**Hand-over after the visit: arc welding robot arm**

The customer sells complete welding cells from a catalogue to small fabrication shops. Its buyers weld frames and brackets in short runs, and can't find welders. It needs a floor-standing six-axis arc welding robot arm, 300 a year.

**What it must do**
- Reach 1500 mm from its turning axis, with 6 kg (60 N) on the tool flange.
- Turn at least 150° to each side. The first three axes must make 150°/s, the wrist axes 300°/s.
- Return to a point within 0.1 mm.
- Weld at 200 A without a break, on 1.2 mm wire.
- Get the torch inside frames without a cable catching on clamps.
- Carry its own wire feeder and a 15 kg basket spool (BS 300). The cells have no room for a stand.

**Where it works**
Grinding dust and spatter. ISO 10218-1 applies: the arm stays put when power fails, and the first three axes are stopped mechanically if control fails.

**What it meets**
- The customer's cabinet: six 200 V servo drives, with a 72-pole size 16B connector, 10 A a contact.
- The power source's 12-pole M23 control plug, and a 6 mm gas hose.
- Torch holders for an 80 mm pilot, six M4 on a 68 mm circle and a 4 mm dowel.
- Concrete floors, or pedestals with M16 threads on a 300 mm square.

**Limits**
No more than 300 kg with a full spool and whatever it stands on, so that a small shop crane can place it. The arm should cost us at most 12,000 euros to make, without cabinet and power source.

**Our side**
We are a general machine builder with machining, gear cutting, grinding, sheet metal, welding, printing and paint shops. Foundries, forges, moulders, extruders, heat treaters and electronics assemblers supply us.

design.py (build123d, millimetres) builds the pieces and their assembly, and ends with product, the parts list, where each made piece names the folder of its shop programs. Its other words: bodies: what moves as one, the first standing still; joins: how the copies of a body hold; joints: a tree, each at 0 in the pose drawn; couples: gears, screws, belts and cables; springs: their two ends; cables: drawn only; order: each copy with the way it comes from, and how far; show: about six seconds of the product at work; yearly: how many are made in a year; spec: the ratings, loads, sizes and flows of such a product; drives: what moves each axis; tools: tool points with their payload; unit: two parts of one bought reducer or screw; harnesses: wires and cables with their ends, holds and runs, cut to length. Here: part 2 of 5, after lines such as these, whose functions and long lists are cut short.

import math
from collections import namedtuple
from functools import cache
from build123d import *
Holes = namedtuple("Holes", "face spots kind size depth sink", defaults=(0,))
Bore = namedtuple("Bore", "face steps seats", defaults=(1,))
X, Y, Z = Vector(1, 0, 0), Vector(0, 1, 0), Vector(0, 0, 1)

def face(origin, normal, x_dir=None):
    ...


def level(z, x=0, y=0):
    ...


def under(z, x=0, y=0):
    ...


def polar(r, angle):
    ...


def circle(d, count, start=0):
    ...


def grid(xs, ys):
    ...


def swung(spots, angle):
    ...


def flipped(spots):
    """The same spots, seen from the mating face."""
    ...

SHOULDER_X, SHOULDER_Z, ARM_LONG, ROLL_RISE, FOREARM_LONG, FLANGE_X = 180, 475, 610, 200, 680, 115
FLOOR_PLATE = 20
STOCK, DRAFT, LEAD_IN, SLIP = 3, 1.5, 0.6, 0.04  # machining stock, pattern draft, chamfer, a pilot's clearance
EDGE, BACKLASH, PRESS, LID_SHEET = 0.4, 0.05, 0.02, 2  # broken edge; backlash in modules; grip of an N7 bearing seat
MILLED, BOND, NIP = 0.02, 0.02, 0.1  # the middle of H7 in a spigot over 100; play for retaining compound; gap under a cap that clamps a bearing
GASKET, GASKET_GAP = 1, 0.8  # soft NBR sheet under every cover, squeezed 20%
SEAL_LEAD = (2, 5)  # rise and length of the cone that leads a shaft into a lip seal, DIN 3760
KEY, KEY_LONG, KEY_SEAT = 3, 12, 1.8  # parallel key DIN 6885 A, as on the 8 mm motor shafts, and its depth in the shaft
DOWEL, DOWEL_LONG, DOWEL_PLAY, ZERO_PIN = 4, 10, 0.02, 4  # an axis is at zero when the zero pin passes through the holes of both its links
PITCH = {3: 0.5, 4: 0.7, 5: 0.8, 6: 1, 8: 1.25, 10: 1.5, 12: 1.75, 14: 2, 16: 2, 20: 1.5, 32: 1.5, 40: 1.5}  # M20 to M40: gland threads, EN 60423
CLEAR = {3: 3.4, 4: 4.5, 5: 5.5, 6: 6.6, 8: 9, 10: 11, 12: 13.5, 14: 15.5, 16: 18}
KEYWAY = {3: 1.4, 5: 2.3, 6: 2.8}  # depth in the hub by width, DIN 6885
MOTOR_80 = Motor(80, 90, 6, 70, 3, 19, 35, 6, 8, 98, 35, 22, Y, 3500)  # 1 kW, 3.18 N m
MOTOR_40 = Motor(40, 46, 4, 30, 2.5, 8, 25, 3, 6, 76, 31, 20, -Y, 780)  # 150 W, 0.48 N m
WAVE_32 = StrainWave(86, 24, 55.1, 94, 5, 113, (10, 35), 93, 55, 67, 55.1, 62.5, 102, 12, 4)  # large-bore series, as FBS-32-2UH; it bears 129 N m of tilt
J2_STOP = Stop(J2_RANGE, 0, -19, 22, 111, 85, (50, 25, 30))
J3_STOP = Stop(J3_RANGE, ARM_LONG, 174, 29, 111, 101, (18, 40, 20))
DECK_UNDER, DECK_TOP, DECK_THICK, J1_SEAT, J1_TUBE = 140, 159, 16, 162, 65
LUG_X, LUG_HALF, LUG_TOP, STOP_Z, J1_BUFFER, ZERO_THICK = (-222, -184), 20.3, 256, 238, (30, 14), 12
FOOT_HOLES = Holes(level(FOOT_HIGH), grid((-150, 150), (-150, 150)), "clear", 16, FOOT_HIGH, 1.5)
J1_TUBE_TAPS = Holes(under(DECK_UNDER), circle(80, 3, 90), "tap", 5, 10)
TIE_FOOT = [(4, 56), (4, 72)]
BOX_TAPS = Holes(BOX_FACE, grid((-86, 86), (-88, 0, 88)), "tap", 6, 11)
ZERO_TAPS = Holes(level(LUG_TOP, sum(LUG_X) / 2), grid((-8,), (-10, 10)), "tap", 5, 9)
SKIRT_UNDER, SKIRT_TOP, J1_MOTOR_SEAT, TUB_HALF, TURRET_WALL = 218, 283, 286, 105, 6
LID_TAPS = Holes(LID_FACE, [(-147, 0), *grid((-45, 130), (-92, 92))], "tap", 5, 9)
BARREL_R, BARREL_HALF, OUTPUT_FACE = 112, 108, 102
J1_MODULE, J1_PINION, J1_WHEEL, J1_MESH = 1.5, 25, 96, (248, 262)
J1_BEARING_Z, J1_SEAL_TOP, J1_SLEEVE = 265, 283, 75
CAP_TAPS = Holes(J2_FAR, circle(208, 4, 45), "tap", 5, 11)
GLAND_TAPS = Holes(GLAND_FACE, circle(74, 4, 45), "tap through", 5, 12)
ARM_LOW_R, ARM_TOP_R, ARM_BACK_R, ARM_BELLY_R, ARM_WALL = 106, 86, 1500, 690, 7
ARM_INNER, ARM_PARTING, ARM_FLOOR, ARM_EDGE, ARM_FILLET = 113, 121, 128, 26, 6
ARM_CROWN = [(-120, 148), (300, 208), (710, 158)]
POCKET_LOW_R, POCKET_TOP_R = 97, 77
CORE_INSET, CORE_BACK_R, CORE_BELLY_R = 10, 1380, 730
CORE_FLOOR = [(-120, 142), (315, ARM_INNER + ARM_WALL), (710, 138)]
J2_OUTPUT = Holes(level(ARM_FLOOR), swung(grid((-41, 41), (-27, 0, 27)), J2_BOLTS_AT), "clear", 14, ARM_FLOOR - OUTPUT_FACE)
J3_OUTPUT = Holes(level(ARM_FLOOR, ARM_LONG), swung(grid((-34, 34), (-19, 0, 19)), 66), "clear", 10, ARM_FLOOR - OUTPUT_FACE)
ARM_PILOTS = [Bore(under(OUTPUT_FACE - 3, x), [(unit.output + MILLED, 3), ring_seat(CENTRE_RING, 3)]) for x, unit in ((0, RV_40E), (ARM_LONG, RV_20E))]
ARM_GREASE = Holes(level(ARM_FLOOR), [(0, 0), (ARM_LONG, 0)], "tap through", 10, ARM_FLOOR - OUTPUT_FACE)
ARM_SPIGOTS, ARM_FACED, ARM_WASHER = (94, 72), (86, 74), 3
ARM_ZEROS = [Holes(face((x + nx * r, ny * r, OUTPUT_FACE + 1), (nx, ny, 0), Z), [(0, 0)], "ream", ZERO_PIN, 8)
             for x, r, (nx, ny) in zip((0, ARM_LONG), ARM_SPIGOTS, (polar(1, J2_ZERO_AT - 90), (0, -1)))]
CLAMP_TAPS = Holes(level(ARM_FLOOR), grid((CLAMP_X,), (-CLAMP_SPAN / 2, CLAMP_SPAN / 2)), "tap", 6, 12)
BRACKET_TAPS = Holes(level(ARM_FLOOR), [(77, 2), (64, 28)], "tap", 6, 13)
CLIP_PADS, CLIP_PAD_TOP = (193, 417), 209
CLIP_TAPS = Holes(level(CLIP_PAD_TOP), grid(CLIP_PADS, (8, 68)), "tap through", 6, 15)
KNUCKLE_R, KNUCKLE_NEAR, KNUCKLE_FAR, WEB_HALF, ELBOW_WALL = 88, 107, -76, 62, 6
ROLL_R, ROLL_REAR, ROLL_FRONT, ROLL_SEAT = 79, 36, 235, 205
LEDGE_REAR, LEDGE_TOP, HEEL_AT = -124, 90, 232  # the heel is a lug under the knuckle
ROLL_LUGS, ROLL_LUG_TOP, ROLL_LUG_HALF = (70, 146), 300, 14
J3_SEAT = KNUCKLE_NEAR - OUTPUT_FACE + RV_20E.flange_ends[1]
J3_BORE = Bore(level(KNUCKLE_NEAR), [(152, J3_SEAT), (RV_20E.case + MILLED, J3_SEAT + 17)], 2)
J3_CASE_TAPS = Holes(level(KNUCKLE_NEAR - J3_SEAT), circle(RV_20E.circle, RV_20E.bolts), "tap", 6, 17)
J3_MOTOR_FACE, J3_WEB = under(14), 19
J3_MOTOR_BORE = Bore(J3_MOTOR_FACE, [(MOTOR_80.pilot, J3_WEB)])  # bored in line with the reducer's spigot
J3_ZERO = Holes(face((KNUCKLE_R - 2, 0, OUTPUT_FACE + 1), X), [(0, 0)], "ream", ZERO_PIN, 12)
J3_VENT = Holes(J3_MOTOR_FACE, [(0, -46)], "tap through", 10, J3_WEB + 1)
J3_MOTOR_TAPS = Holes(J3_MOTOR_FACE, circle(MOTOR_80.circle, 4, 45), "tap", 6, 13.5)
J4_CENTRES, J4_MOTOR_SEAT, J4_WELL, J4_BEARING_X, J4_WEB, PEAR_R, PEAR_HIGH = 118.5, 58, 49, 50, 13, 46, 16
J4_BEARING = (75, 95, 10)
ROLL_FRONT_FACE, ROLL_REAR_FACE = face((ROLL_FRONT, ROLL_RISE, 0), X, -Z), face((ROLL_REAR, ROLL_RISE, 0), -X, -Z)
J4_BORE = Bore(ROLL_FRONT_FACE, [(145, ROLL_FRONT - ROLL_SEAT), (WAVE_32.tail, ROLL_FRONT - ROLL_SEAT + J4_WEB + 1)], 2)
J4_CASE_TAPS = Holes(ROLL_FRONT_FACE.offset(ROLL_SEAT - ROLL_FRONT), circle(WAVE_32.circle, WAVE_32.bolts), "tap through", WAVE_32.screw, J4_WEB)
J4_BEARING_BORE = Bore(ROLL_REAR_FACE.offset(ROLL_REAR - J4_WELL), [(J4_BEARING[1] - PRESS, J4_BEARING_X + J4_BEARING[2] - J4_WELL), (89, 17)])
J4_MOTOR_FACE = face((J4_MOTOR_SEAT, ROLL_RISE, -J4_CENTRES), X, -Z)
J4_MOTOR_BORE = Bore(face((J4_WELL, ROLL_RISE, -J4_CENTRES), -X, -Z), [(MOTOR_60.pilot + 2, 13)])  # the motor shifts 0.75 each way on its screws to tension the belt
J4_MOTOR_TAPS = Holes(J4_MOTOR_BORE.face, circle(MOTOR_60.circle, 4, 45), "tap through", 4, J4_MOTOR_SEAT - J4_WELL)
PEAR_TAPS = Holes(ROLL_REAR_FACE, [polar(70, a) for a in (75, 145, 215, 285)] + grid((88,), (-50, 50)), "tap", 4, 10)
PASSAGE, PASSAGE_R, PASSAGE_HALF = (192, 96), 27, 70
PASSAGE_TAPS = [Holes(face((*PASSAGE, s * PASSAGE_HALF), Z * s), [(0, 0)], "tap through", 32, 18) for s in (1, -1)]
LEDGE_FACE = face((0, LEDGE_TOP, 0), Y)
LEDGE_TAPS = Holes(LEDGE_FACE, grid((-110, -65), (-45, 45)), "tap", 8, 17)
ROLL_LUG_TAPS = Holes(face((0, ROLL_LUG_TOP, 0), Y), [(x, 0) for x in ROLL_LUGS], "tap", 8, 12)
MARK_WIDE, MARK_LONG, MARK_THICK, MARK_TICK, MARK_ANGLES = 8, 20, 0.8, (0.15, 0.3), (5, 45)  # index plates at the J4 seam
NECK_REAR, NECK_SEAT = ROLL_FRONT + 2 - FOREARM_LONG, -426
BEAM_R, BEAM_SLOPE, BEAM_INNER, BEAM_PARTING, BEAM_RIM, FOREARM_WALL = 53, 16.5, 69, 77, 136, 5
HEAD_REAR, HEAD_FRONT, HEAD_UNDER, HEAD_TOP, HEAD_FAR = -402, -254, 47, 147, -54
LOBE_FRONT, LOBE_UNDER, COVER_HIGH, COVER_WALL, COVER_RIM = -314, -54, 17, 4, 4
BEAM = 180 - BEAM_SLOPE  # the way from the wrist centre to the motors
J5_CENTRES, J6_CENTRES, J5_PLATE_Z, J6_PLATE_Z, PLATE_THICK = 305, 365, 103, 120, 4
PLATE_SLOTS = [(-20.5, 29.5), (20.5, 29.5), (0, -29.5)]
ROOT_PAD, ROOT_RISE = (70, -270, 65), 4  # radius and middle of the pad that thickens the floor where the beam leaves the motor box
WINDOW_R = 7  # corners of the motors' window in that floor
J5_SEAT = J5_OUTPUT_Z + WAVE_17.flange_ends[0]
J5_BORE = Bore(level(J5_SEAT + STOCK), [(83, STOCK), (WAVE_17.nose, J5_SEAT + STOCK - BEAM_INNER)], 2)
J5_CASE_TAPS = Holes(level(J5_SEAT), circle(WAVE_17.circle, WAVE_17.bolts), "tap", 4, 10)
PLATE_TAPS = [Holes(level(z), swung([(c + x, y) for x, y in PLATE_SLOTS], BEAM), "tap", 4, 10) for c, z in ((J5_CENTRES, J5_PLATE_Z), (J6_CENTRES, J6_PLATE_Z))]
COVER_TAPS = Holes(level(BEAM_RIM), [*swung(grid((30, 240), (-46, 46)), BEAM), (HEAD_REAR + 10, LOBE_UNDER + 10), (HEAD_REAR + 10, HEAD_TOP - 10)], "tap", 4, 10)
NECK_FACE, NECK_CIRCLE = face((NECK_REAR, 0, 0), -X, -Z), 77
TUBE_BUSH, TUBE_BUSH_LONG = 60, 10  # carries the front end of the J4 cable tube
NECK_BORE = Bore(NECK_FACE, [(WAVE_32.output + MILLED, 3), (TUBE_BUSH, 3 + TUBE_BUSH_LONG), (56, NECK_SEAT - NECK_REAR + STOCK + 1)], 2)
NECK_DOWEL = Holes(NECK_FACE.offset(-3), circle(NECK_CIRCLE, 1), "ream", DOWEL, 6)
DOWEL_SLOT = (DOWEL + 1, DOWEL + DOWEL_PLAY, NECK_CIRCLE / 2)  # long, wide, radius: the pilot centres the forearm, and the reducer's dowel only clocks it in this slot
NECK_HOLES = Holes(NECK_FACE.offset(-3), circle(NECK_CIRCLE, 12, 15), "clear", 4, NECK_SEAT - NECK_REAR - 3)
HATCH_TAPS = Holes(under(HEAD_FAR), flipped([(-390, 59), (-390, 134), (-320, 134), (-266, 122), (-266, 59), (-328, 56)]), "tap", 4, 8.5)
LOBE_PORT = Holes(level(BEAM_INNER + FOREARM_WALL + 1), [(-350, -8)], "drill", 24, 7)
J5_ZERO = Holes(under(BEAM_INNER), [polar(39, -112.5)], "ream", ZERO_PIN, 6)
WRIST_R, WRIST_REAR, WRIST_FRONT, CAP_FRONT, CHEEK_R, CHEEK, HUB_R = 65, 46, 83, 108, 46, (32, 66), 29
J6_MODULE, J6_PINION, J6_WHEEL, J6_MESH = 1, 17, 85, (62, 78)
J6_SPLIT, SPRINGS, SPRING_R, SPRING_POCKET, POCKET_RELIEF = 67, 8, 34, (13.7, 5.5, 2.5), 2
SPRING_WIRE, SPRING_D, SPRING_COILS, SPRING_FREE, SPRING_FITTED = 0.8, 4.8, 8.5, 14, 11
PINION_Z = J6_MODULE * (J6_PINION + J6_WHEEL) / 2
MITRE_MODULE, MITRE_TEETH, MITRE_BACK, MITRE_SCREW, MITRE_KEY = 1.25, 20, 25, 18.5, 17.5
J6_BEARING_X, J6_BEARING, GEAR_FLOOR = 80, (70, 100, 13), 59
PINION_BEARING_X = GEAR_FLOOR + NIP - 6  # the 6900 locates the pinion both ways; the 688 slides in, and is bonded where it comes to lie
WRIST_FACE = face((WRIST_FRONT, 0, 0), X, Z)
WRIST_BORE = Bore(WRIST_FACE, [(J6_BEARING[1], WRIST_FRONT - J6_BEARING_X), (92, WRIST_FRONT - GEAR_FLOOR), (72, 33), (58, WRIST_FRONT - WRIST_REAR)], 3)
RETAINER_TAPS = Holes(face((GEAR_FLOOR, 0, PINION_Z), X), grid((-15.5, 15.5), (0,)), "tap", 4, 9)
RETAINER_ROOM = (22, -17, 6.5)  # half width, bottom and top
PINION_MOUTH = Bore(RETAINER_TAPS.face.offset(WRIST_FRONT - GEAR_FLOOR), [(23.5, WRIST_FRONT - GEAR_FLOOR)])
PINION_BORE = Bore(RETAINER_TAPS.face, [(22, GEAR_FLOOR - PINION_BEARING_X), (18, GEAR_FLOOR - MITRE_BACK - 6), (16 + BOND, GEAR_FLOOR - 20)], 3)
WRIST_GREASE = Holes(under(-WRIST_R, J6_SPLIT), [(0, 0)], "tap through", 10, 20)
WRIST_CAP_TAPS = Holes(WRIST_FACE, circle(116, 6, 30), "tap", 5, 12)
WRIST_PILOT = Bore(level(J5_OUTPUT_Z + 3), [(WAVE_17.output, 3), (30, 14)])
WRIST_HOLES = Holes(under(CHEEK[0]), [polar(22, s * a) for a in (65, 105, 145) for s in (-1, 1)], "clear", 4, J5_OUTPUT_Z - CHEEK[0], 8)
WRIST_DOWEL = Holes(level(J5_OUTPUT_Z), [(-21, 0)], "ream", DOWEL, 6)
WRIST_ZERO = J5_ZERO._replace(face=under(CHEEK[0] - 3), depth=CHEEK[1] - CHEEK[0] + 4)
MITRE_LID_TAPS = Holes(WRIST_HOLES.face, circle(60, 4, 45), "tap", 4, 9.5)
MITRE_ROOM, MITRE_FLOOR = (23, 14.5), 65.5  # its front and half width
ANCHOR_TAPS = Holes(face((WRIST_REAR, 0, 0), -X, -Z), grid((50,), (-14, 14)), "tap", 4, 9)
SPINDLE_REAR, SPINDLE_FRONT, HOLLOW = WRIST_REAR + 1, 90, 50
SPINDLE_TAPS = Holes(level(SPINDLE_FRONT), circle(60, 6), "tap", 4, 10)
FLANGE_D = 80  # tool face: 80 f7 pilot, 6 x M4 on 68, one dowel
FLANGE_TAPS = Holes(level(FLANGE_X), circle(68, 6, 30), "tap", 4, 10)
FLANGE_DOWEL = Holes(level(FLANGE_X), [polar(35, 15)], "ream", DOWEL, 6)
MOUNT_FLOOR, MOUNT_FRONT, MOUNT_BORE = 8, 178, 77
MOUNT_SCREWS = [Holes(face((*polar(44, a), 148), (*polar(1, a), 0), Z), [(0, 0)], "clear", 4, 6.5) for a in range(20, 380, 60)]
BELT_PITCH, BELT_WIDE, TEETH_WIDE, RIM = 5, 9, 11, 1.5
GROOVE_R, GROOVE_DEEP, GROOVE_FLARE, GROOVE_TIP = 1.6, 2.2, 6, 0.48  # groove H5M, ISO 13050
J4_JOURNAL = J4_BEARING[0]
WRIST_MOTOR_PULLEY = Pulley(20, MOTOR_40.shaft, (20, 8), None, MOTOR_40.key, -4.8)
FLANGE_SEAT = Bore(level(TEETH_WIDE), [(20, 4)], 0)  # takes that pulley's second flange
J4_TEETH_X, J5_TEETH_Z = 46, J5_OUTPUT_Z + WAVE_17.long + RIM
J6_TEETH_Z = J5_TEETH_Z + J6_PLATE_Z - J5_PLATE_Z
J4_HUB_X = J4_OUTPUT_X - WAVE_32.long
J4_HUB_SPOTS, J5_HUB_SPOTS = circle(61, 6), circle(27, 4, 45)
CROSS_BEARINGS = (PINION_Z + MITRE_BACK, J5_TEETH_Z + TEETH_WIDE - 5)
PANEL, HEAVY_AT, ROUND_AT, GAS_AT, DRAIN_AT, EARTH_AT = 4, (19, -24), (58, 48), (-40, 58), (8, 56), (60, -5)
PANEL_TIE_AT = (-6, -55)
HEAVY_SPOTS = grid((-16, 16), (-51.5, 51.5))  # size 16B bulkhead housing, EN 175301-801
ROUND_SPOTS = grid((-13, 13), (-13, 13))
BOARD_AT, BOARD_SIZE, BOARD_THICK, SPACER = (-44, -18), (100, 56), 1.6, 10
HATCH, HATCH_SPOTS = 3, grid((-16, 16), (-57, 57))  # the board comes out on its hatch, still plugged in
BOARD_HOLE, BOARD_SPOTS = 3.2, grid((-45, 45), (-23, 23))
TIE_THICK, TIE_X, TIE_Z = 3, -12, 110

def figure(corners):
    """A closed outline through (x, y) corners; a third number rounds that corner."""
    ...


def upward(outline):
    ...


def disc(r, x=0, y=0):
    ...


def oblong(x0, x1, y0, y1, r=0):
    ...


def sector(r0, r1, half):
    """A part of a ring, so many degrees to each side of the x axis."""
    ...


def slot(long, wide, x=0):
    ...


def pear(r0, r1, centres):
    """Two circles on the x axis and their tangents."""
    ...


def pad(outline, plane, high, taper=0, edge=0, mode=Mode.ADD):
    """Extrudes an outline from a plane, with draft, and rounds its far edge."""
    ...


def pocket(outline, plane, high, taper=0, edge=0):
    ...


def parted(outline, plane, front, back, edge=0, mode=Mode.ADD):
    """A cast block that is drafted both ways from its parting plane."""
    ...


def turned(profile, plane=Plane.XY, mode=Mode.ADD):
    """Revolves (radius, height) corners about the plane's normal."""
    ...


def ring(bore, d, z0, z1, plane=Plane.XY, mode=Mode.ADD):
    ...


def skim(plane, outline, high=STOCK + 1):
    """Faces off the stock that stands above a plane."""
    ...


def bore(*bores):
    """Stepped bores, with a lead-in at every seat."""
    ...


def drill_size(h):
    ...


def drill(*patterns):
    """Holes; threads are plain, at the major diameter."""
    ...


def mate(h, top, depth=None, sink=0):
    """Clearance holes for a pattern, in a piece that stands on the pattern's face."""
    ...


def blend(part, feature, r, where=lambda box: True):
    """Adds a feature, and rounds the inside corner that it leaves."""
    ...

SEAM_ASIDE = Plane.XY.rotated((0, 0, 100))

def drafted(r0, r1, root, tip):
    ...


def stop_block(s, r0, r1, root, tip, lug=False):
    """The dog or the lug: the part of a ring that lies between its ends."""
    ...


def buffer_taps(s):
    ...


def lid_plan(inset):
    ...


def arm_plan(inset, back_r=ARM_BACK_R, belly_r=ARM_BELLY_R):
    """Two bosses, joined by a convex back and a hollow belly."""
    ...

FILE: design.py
def below(arc):
    """The side view of all that lies under an arc."""
    with BuildSketch(Plane.XZ) as side:
        with BuildLine():
            top = ThreePointArc(*arc)
            Polyline(top @ 1, (arc[2][0], 0), (arc[0][0], 0), top @ 0)
        make_face()
    return side.sketch


def arm_body(plan, z, wall=0):
    with BuildPart() as part:
        pad(plan, level(z), 100, DRAFT)
        extrude(below([(x, top - wall) for x, top in ARM_CROWN]), 200, both=True, mode=Mode.INTERSECT)
        fillet(part.faces().sort_by(Axis.Z)[-1].edges(), ARM_EDGE - wall)
    return part.part


def arm_spigot(r, s):
    """It carries the reducer's pilot. The stop dog stands beside it; the tall one of J2 grows out of it."""
    (long, wide, _), root, top = s.buffer, ARM_INNER + 1, OUTPUT_FACE - 3 - STOCK
    inner, outer, tip = s.r - wide / 2, s.r + wide / 2 + 2, s.z - long / 2
    with BuildPart() as part:
        turned(drafted(0, r, root, tip), SEAM_ASIDE)
        if s == J2_STOP:
            blend(part, stop_block(s, r - 10, outer, root, tip), 5, lambda box: box.size.Z > 5)
        else:
            add(stop_block(s, inner, outer, root, tip))
        turned([(0, top), (inner - 0.5, top, 6), (inner + 0.5, top - 38), (0, top - 38)], SEAM_ASIDE, Mode.SUBTRACT)
    return Pos(s.x, 0) * part.part


@cache
def arm_skin():
    with BuildPart() as part:
        pad(arm_plan(0), level(ARM_PARTING), ARM_PARTING - ARM_INNER, DRAFT, 6)
        mirror(about=level(ARM_PARTING), mode=Mode.REPLACE)
        add(arm_body(arm_plan(0), ARM_PARTING))
        for r, s in zip(ARM_SPIGOTS, (J2_STOP, J3_STOP)):
            blend(part, arm_spigot(r, s), 3)
        for x in CLIP_PADS:
            pad(oblong(x - 16, x + 16, -7, 83, 15), level(CLIP_PAD_TOP - 12), 14, 8)
    return part.part


@cache
def arm_room():
    with BuildPart() as part:
        add(arm_body(arm_plan(CORE_INSET, CORE_BACK_R, CORE_BELLY_R), ARM_INNER, ARM_WALL))
        extrude(below(CORE_FLOOR), 200, both=True, mode=Mode.SUBTRACT)
        fillet(part.faces().sort_by(Axis.Z)[0].edges(), ARM_FILLET)
        for x, r in ((0, POCKET_LOW_R), (ARM_LONG, POCKET_TOP_R)):
            pad(disc(r), under(ARM_FLOOR + 99, x), 100, edge=ARM_FILLET)
            pocket(disc(r - ARM_FILLET + 4, x), level(ARM_FLOOR - 6), 8, 45)
    return part.part


def make_lower_arm():
    with BuildPart() as part:
        add(arm_skin())
        add(arm_room(), mode=Mode.SUBTRACT)
        for pilot, faced, r in zip(ARM_PILOTS, ARM_FACED, (POCKET_LOW_R, POCKET_TOP_R)):
            skim(pilot.face, disc(faced))
            skim(level(ARM_FLOOR, pilot.face.origin.X), disc(r - 4))
        skim(CLIP_TAPS.face, oblong(0, ARM_LONG, -50, 150))
        bore(*ARM_PILOTS)
        drill(J2_OUTPUT, J3_OUTPUT, ARM_GREASE, CLAMP_TAPS, BRACKET_TAPS, CLIP_TAPS, *ARM_ZEROS, *buffer_taps(J2_STOP), *buffer_taps(J3_STOP))
    return part.part


@cache
def elbow_skin():
    roll = face((0, ROLL_RISE, 0), X, -Y)
    with BuildPart() as barrel:
        ring(0, 2 * ROLL_R, ROLL_REAR - STOCK, ROLL_FRONT + STOCK, roll)
    with BuildPart() as belt_case:
        pad(pear(ROLL_R + 1, PEAR_R, J4_CENTRES), ROLL_REAR_FACE.offset(-40), 40 + STOCK)
        split(bisect_by=J4_MOTOR_FACE.offset(STOCK).rotated((0, DRAFT, 0)), keep=Keep.BOTTOM)
    with BuildPart() as knuckle:
        parted(disc(KNUCKLE_R).rotate(Axis.Z, 200), Plane.XY, KNUCKLE_NEAR + STOCK, -KNUCKLE_FAR)
    with BuildPart() as part:
        parted(figure([(0, -40), (52, -56), (224, 108, 20), (224, ROLL_RISE), (46, ROLL_RISE), (46, 120, 30), (20, 70), (0, 70)]), Plane.XY, WEB_HALF, WEB_HALF, 10)
        blend(part, barrel.part, 8)
        blend(part, knuckle.part, 10)
        pocket(figure([(-100, KNUCKLE_FAR + 15), (10, KNUCKLE_FAR), (-100, KNUCKLE_FAR)]), Plane.XZ.offset(-100), 200)
        add(belt_case.part)
        parted(figure([(LEDGE_REAR, 62, 5), (-KNUCKLE_R - 1, 60, 6), (-KNUCKLE_R - 1, 2, 20), (-70, -40), (30, 40), (30, LEDGE_TOP - 4), (-44, LEDGE_TOP - 4, 4), (-50, LEDGE_TOP + STOCK + 1), (LEDGE_REAR, LEDGE_TOP + STOCK + 1)]),
               Plane.XY, WEB_HALF - 2, WEB_HALF - 2)
        parted(figure(swung([(70, -34), (KNUCKLE_R + 7, -12), (KNUCKLE_R + 7, 12), (70, 34)], HEEL_AT)), Plane.XY, 30, 56, 3)
        add(stop_block(J3_STOP, KNUCKLE_R - 8, J3_STOP.r + J3_STOP.buffer[1] / 2 + 2, WEB_HALF - 4, KNUCKLE_NEAR + STOCK, True))
        parted(disc(PASSAGE_R, *PASSAGE), Plane.XY, PASSAGE_HALF + STOCK, PASSAGE_HALF + STOCK)
        for x in ROLL_LUGS:
            parted(figure([(x - 36, 270), (x + 11, 270), (x + 10, ROLL_LUG_TOP, 4), (x - 9, ROLL_LUG_TOP, 6)]), Plane.XY, ROLL_LUG_HALF, ROLL_LUG_HALF, 3)
    return part.part


@cache
def elbow_room():
    roll, wall = face((0, ROLL_RISE, 0), X, -Y), ELBOW_WALL
    seat = KNUCKLE_NEAR - J3_SEAT + STOCK
    with BuildPart() as part:
        parted(figure([(52, -47), (182, 77, 12), (182, 170), (66, 170), (53, 120, 20), (20, 50)]), Plane.XY, WEB_HALF - wall, WEB_HALF - wall, 5)
        ring(0, 2 * KNUCKLE_R - 6, -80, 80, mode=Mode.SUBTRACT)
        ring(0, 2 * PASSAGE_R - 10, -80, 80, level(0, *PASSAGE), Mode.SUBTRACT)
        inner = ROLL_R - wall
        turned([(0, 20), (41, 20), (41, 65), (inner, 65, 6), (inner, ROLL_SEAT - J4_WEB, 6), (43.5, ROLL_SEAT - J4_WEB), (43.5, ROLL_SEAT + STOCK), (69, ROLL_SEAT + STOCK), (69, 260), (0, 260)], roll)
        pad(pear(60, 39, J4_CENTRES), ROLL_REAR_FACE.offset(ROLL_REAR - J4_WELL), 35)
        turned([(0, 130), (73, 130), (73, seat), (59, seat), (59, seat - 17), (53, seat - 17), (53, 33, 3), (30, 33), (30, 14 - STOCK), (58, 14 - STOCK), (60, 20), (78, 20, 6), (79, -100), (0, -100)])
        ring(0, 26, -95, 95, level(0, *PASSAGE))
    return part.part


def make_elbow_housing():
    with BuildPart() as part:
        add(elbow_skin())
        add(elbow_room(), mode=Mode.SUBTRACT)
        for plane, r in ((J3_BORE.face, KNUCKLE_R + 1), (J3_MOTOR_FACE, 60), (ROLL_FRONT_FACE, ROLL_R + 1), *((h.face, PASSAGE_R) for h in PASSAGE_TAPS)):
            skim(plane, disc(r))
        skim(J4_MOTOR_FACE, oblong(-33, 50, -62, 62), 6)
        skim(ROLL_REAR_FACE, pear(ROLL_R + 2, PEAR_R + 1, J4_CENTRES))
        skim(LEDGE_FACE, oblong(LEDGE_REAR - 5, -40, -70, 70), 6)
        bore(J3_BORE, J3_MOTOR_BORE, J4_BORE, J4_BEARING_BORE, J4_MOTOR_BORE)
        ring(0, drill_size(PASSAGE_TAPS[0]), -PASSAGE_HALF, PASSAGE_HALF, level(0, *PASSAGE), Mode.SUBTRACT)
        drill(J3_CASE_TAPS, J3_MOTOR_TAPS, J3_VENT, J3_ZERO, J4_CASE_TAPS, J4_MOTOR_TAPS, PEAR_TAPS, LEDGE_TAPS, ROLL_LUG_TAPS, *PASSAGE_TAPS)
    return part.part


PEAR_HOLES = mate(PEAR_TAPS, PEAR_HIGH, sink=9)
GUIDE_BORE = Bore(level(PEAR_HIGH), [(60, 5)])
GUIDE_TAPS = Holes(level(PEAR_HIGH), circle(104, 4, 45), "tap through", 4, 5)


@cache
def belt_cover_skin():
    with BuildPart() as part:
        pad(pear(ROLL_R + 1, PEAR_R, J4_CENTRES), level(-STOCK), PEAR_HIGH - 1 + STOCK, 3, 6)
        pad(disc(60), level(PEAR_HIGH - 2), 4, 5)
    return part.part


@cache
def belt_cover_room():
    with BuildPart() as part:
        pad(pear(ROLL_R - 4, PEAR_R - 5, J4_CENTRES), level(-STOCK), PEAR_HIGH + STOCK - 5, 3, 3)
        for x, y in PEAR_TAPS.spots:
            pocket(disc(8.5, 1.03 * x, 1.03 * y), level(-STOCK), PEAR_HIGH, -3)
    return part.part


def make_belt_cover():
    with BuildPart() as part:
        add(belt_cover_skin())
        add(belt_cover_room(), mode=Mode.SUBTRACT)
        skim(under(0), disc(200))
        skim(GUIDE_BORE.face, disc(62))
        bore(GUIDE_BORE)
        drill(PEAR_HOLES, GUIDE_TAPS)
    return part.part


def beam_edge(across, x=None, y=None):
    """A point on a line that runs along the beam, so far above its middle."""
    c, s = polar(1, BEAM_SLOPE)
    return (x, (across - x * s) / c) if y is None else ((across - y * c) / s, y)


def beam_plan(inset):
    r, rear, top, low, front = BEAM_R - inset, HEAD_REAR + inset, HEAD_TOP - inset, LOBE_UNDER + inset, LOBE_FRONT - inset
    corners = [(*beam_edge(r, y=top), 200 - inset), (rear, top, 17 - inset), (rear, low, 17 - inset), (front, low, 20 - inset), (*beam_edge(-r, x=front), 26 + inset)]
    with BuildSketch() as plan:
        with BuildLine():
            nose = ThreePointArc(polar(r, -90 - BEAM_SLOPE), polar(r, -BEAM_SLOPE), polar(r, 90 - BEAM_SLOPE))
            Polyline(nose @ 1, *[c[:2] for c in corners], nose @ 0)
        make_face()
        for x, y, radius in corners:
            fillet(plan.vertices().sort_by_distance((x, y, 0))[0], radius)
    return upward(plan.face())


def head_plan(inset):
    rear, front, low, top, r = HEAD_REAR + inset, HEAD_FRONT - inset, HEAD_UNDER - 1 + inset, HEAD_TOP - inset, max(17 - inset, 8)
    return figure([(rear, low, r), (front, low, r), (*beam_edge(BEAM_R - inset, x=front), r), (*beam_edge(BEAM_R - inset, y=top), 150), (rear, top, r)])


def far_side(outline):
    """An outline as seen from the far side."""
    return upward(outline.mirror(Plane.XZ))


@cache
def forearm_skin():
    roll = face((0, 0, 0), X, Y)
    with BuildPart() as flare:  # blends the neck into the motor box and the beam
        turned([(70, -418), (ROLL_R - 0.1, -418), (ROLL_R - 0.1, HEAD_REAR + 2, 13), (ROLL_R + 14, HEAD_REAR + 3.5), (ROLL_R + 14, -396), (70, -396)], roll)
        pad(figure([(-30, 100), (-30, 60), (60, -50), (100, -50), (100, 100)]), roll.offset(-420), 30, mode=Mode.INTERSECT)
    with BuildPart() as motor_box:
        pad(far_side(head_plan(0.5)), under(BEAM_PARTING), BEAM_PARTING - HEAD_FAR + STOCK, 1.1)
    with BuildPart() as part:
        pad(far_side(beam_plan(0)), under(BEAM_PARTING), BEAM_PARTING - BEAM_INNER, 1.1, 6)
        pad(beam_plan(0), level(BEAM_PARTING), BEAM_RIM + STOCK - BEAM_PARTING, 1.1)
        blend(part, motor_box.part, 10, lambda box: box.max.Z < BEAM_INNER + 0.1)
        turned([(0, NECK_REAR - STOCK), (ROLL_R, NECK_REAR - STOCK), (ROLL_R, -392, 14), (56, -380, 6), (54, -372), (0, -372)], roll)  # neck
        add(flare.part)
    return part.part


@cache
def forearm_room():
    wall, along = FOREARM_WALL, Plane.XY.rotated((0, 0, BEAM))
    floor = BEAM_INNER + wall + 1
    with BuildPart() as part:
        pad(beam_plan(wall + 1), level(floor), 80)
        for x, y in COVER_TAPS.spots:
            pocket(disc(6, x, y), level(floor), 80)
        pocket(disc(BEAM_R), level(floor), J5_SEAT + STOCK - floor)
        pocket(disc(*ROOT_PAD), level(floor), ROOT_RISE, 70)
        for taps in PLATE_TAPS:  # posts for the motor plates
            for x, y in taps.spots:
                pocket(disc(5, x, y), level(floor), taps.face.origin.Z + 2 - floor)
        pad(far_side(head_plan(wall + 0.5)), under(BEAM_INNER), BEAM_INNER - HEAD_FAR - 12, 1.1)
        pad(head_plan(17), level(HEAD_FAR - 20), 40)
        pad(oblong(J5_CENTRES - 26, J6_CENTRES + 26, -23.5, 23.5, WINDOW_R), along.offset(BEAM_INNER - 4), 14 + ROOT_RISE)
        for centres, reach, r in ((J5_CENTRES, 31, WINDOW_R), (J6_CENTRES, 48, 2 * WINDOW_R)):  # notches for the sockets and the leads
            pad(oblong(centres - 15, centres + 15, 0, reach, r), along.offset(BEAM_INNER - 4), 14 + ROOT_RISE)
        turned([(0, -470), (24, -470), (24, NECK_SEAT + STOCK), (45, NECK_SEAT + STOCK), (45, -360), (0, -360)], face((0, 0, 0), X, Y))
        turned([(57, -470), (71, -470), (71, -404, 6), (57, -404, 6)], face((0, 0, 0), X, Y))
    return part.part


def make_forearm():
    with BuildPart() as part:
        add(forearm_skin())
        add(forearm_room(), mode=Mode.SUBTRACT)
        skim(level(BEAM_RIM), disc(500))
        skim(under(HEAD_FAR), far_side(head_plan(1)), 10)
        skim(NECK_FACE, disc(ROLL_R + 1))
        skim(face((NECK_SEAT, 0, 0), X), disc(44))
        for taps in PLATE_TAPS:
            for x, y in taps.spots:
                skim(taps.face, disc(5.5, x, y))
        bore(NECK_BORE, J5_BORE)
        pocket(slot(*DOWEL_SLOT), NECK_DOWEL.face.offset(-NECK_DOWEL.depth), NECK_DOWEL.depth)
        drill(NECK_HOLES, J5_ZERO, J5_CASE_TAPS, COVER_TAPS, HATCH_TAPS, LOBE_PORT, *PLATE_TAPS)
    return part.part


COVER_EAR = 5
COVER_HOLES = mate(COVER_TAPS, COVER_EAR + 1, sink=1)


def raised_panel(z):
    crease = figure([(-384, 76), (-306, 48), (-226, 64), (4, 2), (20, 28), (-300, 126), (-368, 126), (-384, 110)])
    loft([level(z - 1) * crease, level(z + 1.5) * Face(crease.outer_wire().offset_2d(-6, Kind.INTERSECTION))], ruled=True)


@cache
def side_cover_skin():
    with BuildPart() as part:
        pad(beam_plan(1), level(-STOCK), COVER_EAR + 1 + STOCK, 3, 2)
        pad(beam_plan(1 + COVER_RIM), level(-STOCK), COVER_HIGH + STOCK, 3, 8)
        raised_panel(COVER_HIGH)
        for x, y in COVER_TAPS.spots:
            pocket(disc(6.5, x, y), COVER_HOLES.face, COVER_HIGH, -3)
    return part.part


@cache
def side_cover_room():
    with BuildPart() as part:
        pad(beam_plan(1 + COVER_RIM + COVER_WALL), level(-STOCK), COVER_HIGH + STOCK - COVER_WALL, 3, 4)
        raised_panel(COVER_HIGH - COVER_WALL)
        for x, y in COVER_TAPS.spots:
            pocket(disc(10.5, x, y), level(-STOCK), COVER_HIGH + STOCK, -3)
    return part.part


def make_forearm_cover():
    with BuildPart() as part:
        add(side_cover_skin())
        add(side_cover_room(), mode=Mode.SUBTRACT)
        skim(under(0), disc(500))
        drill(COVER_HOLES)
    return part.part


@cache
def wrist_skin():
    front = face((WRIST_FRONT + STOCK, 0, 0), -X, Z)
    with BuildPart() as cheek:
        pad(pear(CHEEK_R, CHEEK_R + 4, 150), level(0), 100)
        pad(oblong(CHEEK[0] - 5, CHEEK[1] + STOCK + 1, -60, 60), front, 140, 1.1, mode=Mode.INTERSECT)
        fillet([e for e in cheek.edges() if e.center().X < WRIST_FRONT and e.length > 50], 5)
    with BuildPart() as part:
        pad(disc(WRIST_R + 0.5), front, WRIST_FRONT + STOCK - WRIST_REAR, DRAFT, 5)
        blend(part, cheek.part, 4)
        pad(disc(HUB_R + 2), level(CHEEK[1] - 5), WRIST_PILOT.face.origin.Z - CHEEK[1] + 7)
    return part.part


@cache
def wrist_room():
    with BuildPart() as part:
        turned([(0, STOCK + 20), (43, STOCK + 20), (43, -21, 3), (26, -21), (26, -46), (0, -46)], WRIST_FACE)
    return part.part


def mitre_room(inset=0):
    front, half = (size - inset for size in MITRE_ROOM)
    return figure([(-half, -half, half - 0.5), (front, -half, 6.5 - inset), (front, half, 6.5 - inset), (-half, half, half - 0.5)])


def retainer_room(inset=0):
    half, bottom, top = RETAINER_ROOM
    return oblong(inset - half, half - inset, bottom + inset, top - inset, top - inset)

def make_wrist_housing():
    with BuildPart() as part:
        add(wrist_skin())
        add(wrist_room(), mode=Mode.SUBTRACT)
        skim(WRIST_FACE, disc(100))
        skim(WRIST_PILOT.face, disc(32))
        skim(level(CHEEK[1]), (disc(120) - disc(HUB_R)).face(), 15)
        skim(WRIST_HOLES.face, disc(36), 6)
        bore(WRIST_BORE, PINION_MOUTH, PINION_BORE, WRIST_PILOT)
        pocket(retainer_room(), RETAINER_TAPS.face, WRIST_FRONT - GEAR_FLOOR)
        pocket(mitre_room(), level(CHEEK[0]), MITRE_FLOOR - CHEEK[0])
        drill(WRIST_CAP_TAPS, RETAINER_TAPS, WRIST_GREASE, WRIST_HOLES, WRIST_DOWEL, WRIST_ZERO, MITRE_LID_TAPS, ANCHOR_TAPS)
    return part.part


# ================================================================ gears, shafts and turned pieces
def gap_angle(r, module, teeth, backlash):
    """Half the angle of an involute tooth gap at a radius, for a pressure angle of 20 degrees."""
    pressure = math.radians(20)
    roll = math.acos(min(module * teeth / 2 * math.cos(pressure) / r, 1))
    return math.degrees((math.pi / 2 + backlash / module) / teeth + math.tan(roll) - roll - math.tan(pressure) + pressure)


def hob(module, teeth, z0, z1, phase=0):
    pitch = module * teeth / 2
    root, start = pitch - 1.25 * module, max(pitch - 1.25 * module, pitch * math.cos(math.radians(20)))
    radii = [start + (pitch + 1.1 * module - start) * k / 4 for k in range(5)]
    flank = [polar(r, gap_angle(r, module, teeth, BACKLASH * module)) for r in radii]
    foot = [polar(root, gap_angle(root, module, teeth, BACKLASH * module))] * (root < start)
    with BuildSketch() as gap:
        with BuildLine():
            Spline(flank)
            Polyline(flank[-1], (pitch + 2 * module, 0), *flipped(flank[-1:]))
            Spline(flipped(flank))
            Polyline(*flipped(flank[:1] + foot), *foot, flank[0])
        make_face()
    with BuildPart() as cutter:
        pad(upward(gap.face()), level(z0), z1 - z0)
    add([Rot(0, 0, phase + (k + 0.5) * 360 / teeth) * cutter.solid() for k in range(teeth)], mode=Mode.SUBTRACT)


def tip_diameter(module, teeth):
    return module * (teeth + 2)


def stepped(start, *steps, inside=False):
    """Corners of a stepped diameter: (diameter, to) from the start upward, with every edge broken."""
    corners, sign = [], -1 if inside else 1
    for k, (d, to) in enumerate(steps):
        r, before, after = d / 2, steps[k - 1][0] if k else None, steps[k + 1][0] if k + 1 < len(steps) else None
        corners += [(r - sign * EDGE, start), (r, start + EDGE)] if before is None or sign * (d - before) > 3 * EDGE else [(r, start)]
        corners += [(r, to - EDGE), (r - sign * EDGE, to)] if after is None or sign * (d - after) > 3 * EDGE else [(r, to)]
        start = to
    return corners


def section(start, outside, inside=()):
    """A turned piece's outside and bore."""
    return stepped(start, *outside), stepped(start, *inside, inside=True)


def lathe(shape):
    outside, inside = shape
    turned(outside + (inside or [(0, outside[0][1]), (0, outside[-1][1])])[::-1])


def set_screw(d, bore_d, z, size=4):
    return Holes(face((0, d / 2, z), Y), [(0, 0)], "tap through", size, (d - bore_d) / 2 + 1)


def keyway(bore_d, key, z0, z1):
    pocket(oblong(0, bore_d / 2 + KEYWAY[key], -key / 2, key / 2), level(z0), z1 - z0)


def seat_floor(d, z):
    return face((d / 2 - KEY_SEAT, 0, z), X, Z)


def key_seat(d, z):
    pocket(slot(KEY_LONG, KEY), seat_floor(d, z), KEY)


def seal_cone(d, end, way):
    """Corners of the lead-in at a shaft's upper (1) or lower (-1) end."""
    rise, long = SEAL_LEAD
    return [(d / 2, end - way * long), (d / 2 - rise, end)][::way]


PINION_TOP = J1_MOTOR_SEAT - MOTOR_80.pilot_high - 1
J1_PINION_SHAPE = section(J1_MESH[0], [(tip_diameter(J1_MODULE, J1_PINION), J1_MESH[1] + 1), (31, PINION_TOP)], [(MOTOR_80.shaft, PINION_TOP)])
J1_PINION_SCREW = set_screw(31, MOTOR_80.shaft, PINION_TOP - 8, 5)


def make_j1_pinion():
    with BuildPart() as part:
        lathe(J1_PINION_SHAPE)
        hob(J1_MODULE, J1_PINION, J1_MESH[0], J1_MESH[1] + 1)
        keyway(MOTOR_80.shaft, MOTOR_80.key, J1_MESH[0], PINION_TOP)
        drill(J1_PINION_SCREW)
    return part.part


J1_WHEEL_SHAPE = section(J1_MESH[0], [(tip_diameter(J1_MODULE, J1_WHEEL), J1_MESH[1]), (81, J1_BEARING_Z)], [(J1_SLEEVE, J1_BEARING_Z)])
J1_WHEEL_HOLES = Holes(level(J1_MESH[1]), circle(98, 6), "clear", 5, J1_MESH[1] - J1_MESH[0], 5.5)


def make_j1_wheel():
    with BuildPart() as part:
        lathe(J1_WHEEL_SHAPE)
        drill(J1_WHEEL_HOLES)
        hob(J1_MODULE, J1_WHEEL, *J1_MESH)
    return part.part


J1_TUBE_TOP = J1_MOTOR_SEAT + 6
J1_TUBE_SHAPE = (stepped(DECK_UNDER - 5, (92, DECK_UNDER), (J1_TUBE - SLIP, J1_TUBE_TOP))[:-2] + seal_cone(J1_TUBE - SLIP, J1_TUBE_TOP, 1), stepped(DECK_UNDER - 5, (57, J1_TUBE_TOP), inside=True))
J1_TUBE_HOLES = Holes(under(DECK_UNDER - 5), J1_TUBE_TAPS.spots, "clear", 5, 5)


def make_j1_cable_tube():
    with BuildPart() as part:
        lathe(J1_TUBE_SHAPE)
        drill(J1_TUBE_HOLES)
    return part.part


GLAND_RIM, GLAND_BOSS, GLAND_SPIGOT = 4, 12, 12  # its thread takes the conduit's gland from outside and the cables' from inside
GLAND_SHAPE = section(-GLAND_SPIGOT, [(49.8, 0), (88, GLAND_RIM), (60, GLAND_BOSS)], [(32 - PITCH[32], GLAND_BOSS)])
GLAND_THREAD = Holes(level(GLAND_BOSS), [(0, 0)], "tap through", 32, GLAND_BOSS + GLAND_SPIGOT)
GLAND_HOLES = mate(GLAND_TAPS, GLAND_RIM)._replace(kind="countersunk")


def make_gland_flange():
    with BuildPart() as part:
        lathe(GLAND_SHAPE)
        drill(GLAND_THREAD, GLAND_HOLES)
    return part.part


J4_SHAFT_WEB, J4_SHAFT_END = 6, J4_HUB_X + 3  # it fits over the reducer's hub, and is screwed on from inside
J4_SHAFT_SHAPE = section(J4_TEETH_X - 19, [(J4_JOURNAL - BOND, J4_BEARING_X + J4_BEARING[2]), (79, J4_BEARING_X + 15), (73, J4_SHAFT_END)],
                         [(68, J4_HUB_X - J4_SHAFT_WEB), (55, J4_HUB_X), (WAVE_32.hub + MILLED, J4_SHAFT_END)])
J4_SHAFT_HOLES = Holes(level(J4_HUB_X), J4_HUB_SPOTS, "clear", 3, J4_SHAFT_WEB)
J4_KEY = (J4_JOURNAL, J4_TEETH_X - 8)


def make_j4_shaft():
    with BuildPart() as part:
        lathe(J4_SHAFT_SHAPE)
        key_seat(*J4_KEY)
        drill(J4_SHAFT_HOLES)
    return part.part


BUSH_RIM, BUSH_FLARE, BUSH_SEAT, J4_TUBE, J4_TUBE_LONG = 4, 9, -6, 53, 226
BUSH_SHAPE = section(BUSH_SEAT - 8, [(59.9, 0), (118, BUSH_RIM)], [(J4_TUBE + 0.15, BUSH_SEAT), (HOLLOW, BUSH_RIM)])
BUSH_HOLES = mate(GUIDE_TAPS, BUSH_RIM)


def make_guide_bush():
    with BuildPart() as part:
        outside, inside = BUSH_SHAPE
        lathe((outside, inside[:-2] + [(HOLLOW / 2, BUSH_RIM, BUSH_FLARE)]))
        drill(BUSH_HOLES)
    return part.part


TUBE_BUSH_SHAPE = section(0, [(TUBE_BUSH + 0.1, TUBE_BUSH_LONG - NIP)], [(J4_TUBE + 0.3, TUBE_BUSH_LONG - NIP)])


def make_tube_bush():
    with BuildPart() as part:
        lathe(TUBE_BUSH_SHAPE)
    return part.part


def make_j4_cable_tube():
    with BuildPart() as part:
        ring(HOLLOW, J4_TUBE, 0, J4_TUBE_LONG)
    return part.part


def pulley_radius(p):
    return p.teeth * BELT_PITCH / (2 * math.pi) - 0.57


def pulley_shape(p):
    d, top = 2 * pulley_radius(p), TEETH_WIDE + (p.above[1] if p.above else 0)
    inside = [(p.bore, top)] if p.screw_z else [(p.bore, top - 5), (16 + BOND, top)]  # the J5 pulley seats a 688 bearing
    return section(-RIM - p.below[1], [(p.below[0], -RIM), (round(d) + 5, 0), (d, TEETH_WIDE)] + ([(p.above[0], top)] if p.above else []), inside)


def pulley_screws(p):
    if p.screw_z:
        return set_screw((p.above or p.below)[0], p.bore, p.screw_z)
    return Holes(level(TEETH_WIDE), J5_HUB_SPOTS, "clear", 3, TEETH_WIDE + RIM, 3.5)


def groove_edges(r):
    """One groove on the x axis: tip radius, flank, root, flank and tip radius."""
    root, out, across = X * (r - GROOVE_DEEP + GROOVE_R), Vector(polar(1, GROOVE_FLARE)), Vector(polar(1, 90 + GROOVE_FLARE))
    beside = root + across * (GROOVE_R + GROOVE_TIP)
    tip = beside + out * (math.sqrt((r - GROOVE_TIP) ** 2 - beside.dot(across) ** 2) - beside.dot(out))
    left = [root + across * GROOVE_R, tip - across * GROOVE_TIP, tip.normalized() * r]
    right = [Vector(p.X, -p.Y) for p in left]
    with BuildLine() as line:
        RadiusArc(right[2], right[1], -GROOVE_TIP)
        Line(right[1], right[0])
        ThreePointArc(right[0], root - X * GROOVE_R, left[0])
        Line(left[0], left[1])
        RadiusArc(left[1], left[2], -GROOVE_TIP)
        Polyline(left[2], left[2] + X * BELT_PITCH, right[2] + X * BELT_PITCH, right[2])
    return line.wire()


def make_pulley(p):
    with BuildPart() as groove:
        pad(upward(Face(groove_edges(pulley_radius(p)))), level(0), TEETH_WIDE)
    with BuildPart() as part:
        lathe(pulley_shape(p))
        drill(pulley_screws(p))
        if p.key:
            keyway(p.bore, p.key, -RIM - p.below[1], pulley_shape(p)[0][-1][1])
        if p == WRIST_MOTOR_PULLEY:
            bore(FLANGE_SEAT)
        with PolarLocations(0, p.teeth):
            add(groove.part, mode=Mode.SUBTRACT)
    return part.part


PULLEY_FLANGE_SHAPE = section(TEETH_WIDE - FLANGE_SEAT.steps[0][1] + 0.5, [(FLANGE_SEAT.steps[0][0] + 2 * PRESS, TEETH_WIDE), (round(2 * pulley_radius(WRIST_MOTOR_PULLEY)) + 5, TEETH_WIDE + 1)], [(13, TEETH_WIDE + 1)])


def make_pulley_flange():
    with BuildPart() as part:
        lathe(PULLEY_FLANGE_SHAPE)
    return part.part


CROSS_SHAFT_SHAPE = section(PINION_Z + 10, [(8 - BOND, CROSS_BEARINGS[0] + 5), (10, CROSS_BEARINGS[1]), (8 - BOND, J6_TEETH_Z + 20)])
CROSS_KEYS = [(8, PINION_Z + MITRE_KEY), (8, J6_TEETH_Z + 8)]


def make_cross_shaft():
    with BuildPart() as part:
        lathe(CROSS_SHAFT_SHAPE)
        for place in CROSS_KEYS:
            key_seat(*place)
    return part.part


PINION_JOURNALS = [(8 - BOND, 10, MITRE_BACK), (8.005, MITRE_BACK, MITRE_BACK + 5), (10.005, MITRE_BACK + 5, PINION_BEARING_X + 6)]  # bearing seats k5
J6_PINION_SHAPE = section(PINION_JOURNALS[0][1], [*((d, to) for d, _, to in PINION_JOURNALS), (13, J6_MESH[0]), (tip_diameter(J6_MODULE, J6_PINION), J6_MESH[1])])
PINION_KEY = (8, MITRE_KEY)
CIRCLIP_GROOVE = (9.6, PINION_BEARING_X - 1, PINION_BEARING_X + 0.1)  # DIN 471


def make_j6_pinion():
    with BuildPart() as part:
        lathe(J6_PINION_SHAPE)
        ring(CIRCLIP_GROOVE[0], 12, *CIRCLIP_GROOVE[1:], mode=Mode.SUBTRACT)
        key_seat(*PINION_KEY)
        hob(J6_MODULE, J6_PINION, *J6_MESH)
    return part.part


SPINDLE_TRACK, SPLIT_SEAT, SPINDLE_SEAT = 56, 58, J6_BEARING[0] - 0.02
SNAP_RING, SNAP_GROOVE = (2.3, 1.5), (56.8, J6_MESH[0] - 1.6, J6_MESH[0])  # plain snap ring SW 58: wide, thick
SPINDLE_SHAPE = (seal_cone(SPINDLE_TRACK, SPINDLE_REAR, -1)
                 + stepped(SPINDLE_REAR, (SPINDLE_TRACK, GEAR_FLOOR), (SPLIT_SEAT - SLIP, J6_SPLIT), (tip_diameter(J6_MODULE, J6_WHEEL), J6_MESH[1]), (76, J6_BEARING_X), (SPINDLE_SEAT, SPINDLE_FRONT))[2:],
                 stepped(SPINDLE_REAR, (HOLLOW, SPINDLE_FRONT), inside=True))
SPLIT_TURN = math.degrees(2 * BACKLASH / J6_WHEEL)  # each half of the wheel turns this far, until it bears on the pinion
# The loose half enters the pinion first; the spindle is then turned on by one tooth, which winds the springs, and is pushed home.
SPRING_ANGLES, WINDING = [360 * k / SPRINGS for k in range(SPRINGS)], 360 / J6_WHEEL


def pocket_floors(side):
    """Of the spring pockets in the spindle (1) or in the loose half (-1)."""
    return [face((*polar(SPRING_R, a), J6_SPLIT + side * SPRING_POCKET[2]), Z * -side, (*polar(1, a + 90), 0)) for a in (angle + side * WINDING / 2 for angle in SPRING_ANGLES)]


def spring_pockets(side):
    """Their corners are relieved, so that the springs seat on flat ends."""
    long, wide, deep = SPRING_POCKET
    with BuildSketch() as plan:
        Rectangle(long, wide)
        with GridLocations(long - POCKET_RELIEF, 0, 2, 1):
            SlotCenterToCenter(wide, POCKET_RELIEF, 90)
    return [(plan.face(), floor, deep) for floor in pocket_floors(side)]


def make_j6_spindle():
    with BuildPart() as part:
        lathe(SPINDLE_SHAPE)
        ring(SNAP_GROOVE[0], SPLIT_SEAT + 2, *SNAP_GROOVE[1:], mode=Mode.SUBTRACT)
        drill(SPINDLE_TAPS)
        for place in spring_pockets(1):
            pocket(*place)
        hob(J6_MODULE, J6_WHEEL, J6_SPLIT, J6_MESH[1], -SPLIT_TURN)
    return part.part


SPLIT_RING_SHAPE = section(J6_MESH[0], [(tip_diameter(J6_MODULE, J6_WHEEL), J6_SPLIT)], [(SPLIT_SEAT, J6_SPLIT)])


def make_split_ring():
    """The loose half of the J6 wheel: it bears on the other flank of the pinion's teeth."""
    with BuildPart() as part:
        lathe(SPLIT_RING_SHAPE)
        for place in spring_pockets(-1):
            pocket(*place)
        hob(J6_MODULE, J6_WHEEL, J6_MESH[0], J6_SPLIT, SPLIT_TURN)
    return part.part


def make_gear_spring():
    with BuildPart() as part:
        ring(SPRING_D - 2 * SPRING_WIRE, SPRING_D, 0, SPRING_FITTED)
    return part.part


BEARING_FRONT = J6_BEARING_X + J6_BEARING[2]
FLANGE_TRACK = (85, BEARING_FRONT + 2, CAP_FRONT - 3)  # of the lip seal; a cone leads up to it from the pilot
FLANGE_SPIGOT, FLANGE_PILOT = (J6_BEARING[0] - SLIP, SPINDLE_FRONT + NIP, BEARING_FRONT), (FLANGE_D - SLIP, FLANGE_X - 4, FLANGE_X)
FLANGE_SHAPE = (stepped(FLANGE_SPIGOT[1], FLANGE_SPIGOT[::2], (FLANGE_D, FLANGE_TRACK[1]), FLANGE_TRACK[::2])[:-2]
                + [(FLANGE_TRACK[0] / 2, FLANGE_TRACK[2]), (FLANGE_PILOT[0] / 2, FLANGE_PILOT[1])] + stepped(0, FLANGE_PILOT[::2])[2:],
                stepped(FLANGE_SPIGOT[1], (HOLLOW, FLANGE_X), inside=True))
J6_MARK = 1.5  # width of the zero marks on flange and bearing cap
FLANGE_MARK = face((0, -FLANGE_D / 2, CAP_FRONT + 1), Z, -Y)
FLANGE_HOLES = mate(SPINDLE_TAPS, FLANGE_X, FLANGE_X - SPINDLE_FRONT, 8)


def make_tool_flange():
    with BuildPart() as part:
        lathe(FLANGE_SHAPE)
        drill(FLANGE_HOLES, FLANGE_TAPS, FLANGE_DOWEL)
        pocket(slot(4 + J6_MARK, J6_MARK, 2), FLANGE_MARK, FLANGE_X - CAP_FRONT)
    return part.part


FRONT_SEAL_X = CAP_FRONT - 10
BEARING_CAP_SHAPE = section(WRIST_FRONT + NIP, [(2 * WRIST_R, CAP_FRONT)], [(J6_BEARING[1], BEARING_FRONT), (88, FRONT_SEAL_X), (100, CAP_FRONT)])
CAP_MARK, CAP_MARK_LONG = face((-57.5, 0, CAP_FRONT - 0.5), Z), 10
BEARING_CAP_HOLES = mate(WRIST_CAP_TAPS, CAP_FRONT, CAP_FRONT - WRIST_FRONT)


def make_bearing_cap():
    with BuildPart() as part:
        lathe(BEARING_CAP_SHAPE)
        drill(BEARING_CAP_HOLES)
        pocket(slot(CAP_MARK_LONG + J6_MARK, J6_MARK), CAP_MARK, 1)
    return part.part


MOUNT_SHAPE = section(FLANGE_X - 3, [(88, MOUNT_FRONT)], [(FLANGE_D, FLANGE_X), (HOLLOW, FLANGE_X + MOUNT_FLOOR), (MOUNT_BORE, MOUNT_FRONT)])
MOUNT_HOLES = Holes(under(FLANGE_X), FLANGE_TAPS.spots, "clear", 4, MOUNT_FLOOR)
MOUNT_DOWEL = Holes(under(FLANGE_X), flipped(FLANGE_DOWEL.spots), "drill", 4.1, MOUNT_FLOOR + 1)


def make_torch_mount():
    with BuildPart() as part:
        lathe(MOUNT_SHAPE)
        drill(MOUNT_HOLES, MOUNT_DOWEL, *MOUNT_SCREWS)
    return part.part


# ================================================================ plate and sheet
def plate(outline, thick, *holes, plane=Plane.XY):
    """A flat plate with round holes: (diameter, spots)."""
    pad(outline.cut(*[disc(d / 2, x, y) for d, spots in holes for x, y in spots]).face() if holes else outline, plane, thick)


def fold(inner, thick, plane, long):
    """A bend of 90 degrees about the plane's normal, from its x to its y."""
    pad(((disc(inner + thick) - disc(inner)) & oblong(0, 50, 0, 50)).face(), plane, long)


def shifted(spots, by):
    return [(x + by[0], y + by[1]) for x, y in spots]


FLOOR_TAPS = Holes(level(FLOOR_PLATE), FOOT_HOLES.spots, "tap through", 16, FLOOR_PLATE)
FLOOR_SIZE, FLOOR_ANCHOR, FLOOR_ANCHORS = (580, 530), 22, grid((-250, 250), (-225, 225))


def make_floor_plate():
    long, wide = FLOOR_SIZE
    with BuildPart() as part:
        plate(oblong(-long / 2, long / 2, -wide / 2, wide / 2, 6), FLOOR_PLATE, (FLOOR_ANCHOR, FLOOR_ANCHORS))
        chamfer(part.faces().sort_by(Axis.Z)[-1].edges(), EDGE)
        drill(FLOOR_TAPS)
    return part.part


PANEL_TAPS = [Holes(level(PANEL), shifted(spots, at), "tap through", size, PANEL)
              for spots, at, size in ((HEAVY_SPOTS, HEAVY_AT, 4), (ROUND_SPOTS, ROUND_AT, 3), (HATCH_SPOTS, BOARD_AT, 4), ([(0, 0)], EARTH_AT, 5), (swung(flipped(TIE_FOOT), 90), PANEL_TIE_AT, 5))]


def make_connector_plate():
    with BuildPart() as part:
        plate(oblong(-96, 96, -100, 100, 6), PANEL, (CLEAR[6], BOX_TAPS.spots), (22, [ROUND_AT]), (12.5, [GAS_AT, DRAIN_AT]))
        pocket(oblong(-17.5, 17.5, -43, 43, 2), level(0, *HEAVY_AT), PANEL)
        pocket(oblong(-30, 30, -52, 52, 2), level(0, *BOARD_AT), PANEL)
        drill(*PANEL_TAPS)
    return part.part


SPACER_TAPS = Holes(level(HATCH), swung(BOARD_SPOTS, 90), "tap through", 3, HATCH)


def make_battery_hatch():
    with BuildPart() as part:
        plate(oblong(-34, 34, -63, 63, 4), HATCH, (CLEAR[4], HATCH_SPOTS))
        drill(SPACER_TAPS)
    return part.part


TIE_ENDS, TIE_TOE, TIE_EYE, TIE_EYES = (48, 80), 16, 8, (-11, 11)
TIE_FINGER = [(TIE_ENDS[1], TIE_Z + 9, 20), (-22, TIE_Z + 9, 4), (-22, TIE_Z - 9, 4), (TIE_ENDS[0], TIE_Z - 9, 10)]


def make_tie_bracket():
    t, (y0, y1) = TIE_THICK, TIE_ENDS
    with BuildPart() as part:
        plate(oblong(TIE_X + t, TIE_TOE, y0, y1), t, (CLEAR[5], TIE_FOOT))
        fold(t, t, face((TIE_X + t, y0, 2 * t), Y, -Z), y1 - y0)
        plate(figure([(y0, 2 * t), (y1, 2 * t), *TIE_FINGER]), t, (TIE_EYE, grid(TIE_EYES, (TIE_Z,))), plane=Plane.YZ.offset(TIE_X - t))
    return part.part


ZERO_HOLES = mate(ZERO_TAPS, ZERO_THICK)
ZERO_GUIDE = Holes(face((-18, 0, ZERO_THICK / 2), -X), [(0, 0)], "ream", ZERO_PIN, 30)


def make_zero_block():
    """It guides the zero pin into the turret's skirt, and is set when the robot is calibrated."""
    with BuildPart() as part:
        plate(figure([(-18, -18, 3), (15, -18, 3), (15, -7), (8, 0, 1), (15, 7), (15, 18, 3), (-18, 18, 3)]), ZERO_THICK)
        drill(ZERO_HOLES, ZERO_GUIDE)
    return part.part


MARK_HALF = math.degrees(MARK_LONG / (2 * ROLL_R + MARK_THICK))


def make_index_plate():
    wide, deep = MARK_TICK
    with BuildPart() as part:
        pad(sector(ROLL_R, ROLL_R + MARK_THICK, MARK_HALF), level(0), MARK_WIDE)
        pocket(oblong(ROLL_R + MARK_THICK - deep, ROLL_R + 2, -wide / 2, wide / 2), level(0), MARK_WIDE)
    return part.part


def make_gasket(cover):
    """It follows the cover's rim, with an ear at each screw."""
    outside, inside, screws = {
        "Connector plate": (oblong(-96, 96, -100, 100, 6), oblong(-76, 76, -78, 78, 12), BOX_TAPS),
        "Battery hatch": (oblong(-34, 34, -63, 63, 4), oblong(-30, 30, -51.5, 51.5, 2), PANEL_TAPS[2]._replace(spots=HATCH_SPOTS)),
        "Turret lid": (lid_plan(0), lid_plan(20), LID_TAPS),
        "Shoulder cap": (disc(BARREL_R), disc(BARREL_R - 15), CAP_TAPS),
        "J4 cover": (pear(ROLL_R + 1, PEAR_R, J4_CENTRES), pear(60, 39, J4_CENTRES), PEAR_TAPS),
        "Forearm cover": (beam_plan(1), beam_plan(FOREARM_WALL + 1), COVER_TAPS),
        "Forearm hatch": (far_side(head_plan(4)), far_side(head_plan(17)), HATCH_TAPS)}[cover]
    with BuildPart() as part:
        plate(outside, GASKET, (CLEAR[screws.size], screws.spots))
        pocket(inside.cut(*[disc(5.4, x, y) for x, y in screws.spots]).face(), level(0), GASKET)
    return part.part


MOTOR_PLATE_TAPS = Holes(level(PLATE_THICK), circle(MOTOR_40.circle, 2, 45), "tap through", 4, PLATE_THICK)
GEARHEAD_HOLES = Holes(level(PLATE_THICK), circle(MOTOR_40.circle, 2, 135), "countersunk", 4, PLATE_THICK)  # the belt runs over these


def make_motor_plate():
    with BuildPart() as part:
        plate(figure([(28, -20, 3), (28, 35, 3), (-28, 35, 3), (-28, -20, 3), (-8, -35, 3), (8, -35, 3)]), PLATE_THICK, (MOTOR_40.pilot + 0.3, [(0, 0)]))
        with BuildSketch():
            with Locations(*PLATE_SLOTS):
                SlotOverall(CLEAR[4] + 4, CLEAR[4])  # belt tension
        extrude(amount=PLATE_THICK, mode=Mode.SUBTRACT)
        drill(MOTOR_PLATE_TAPS, GEARHEAD_HOLES)
    return part.part


def make_forearm_hatch():
    with BuildPart() as part:
        plate(far_side(head_plan(4)), LID_SHEET, (CLEAR[4], HATCH_TAPS.spots))
    return part.part


def make_mitre_lid():
    with BuildPart() as part:
        plate(disc(35), LID_SHEET, (CLEAR[4], MITRE_LID_TAPS.spots))
    return part.part
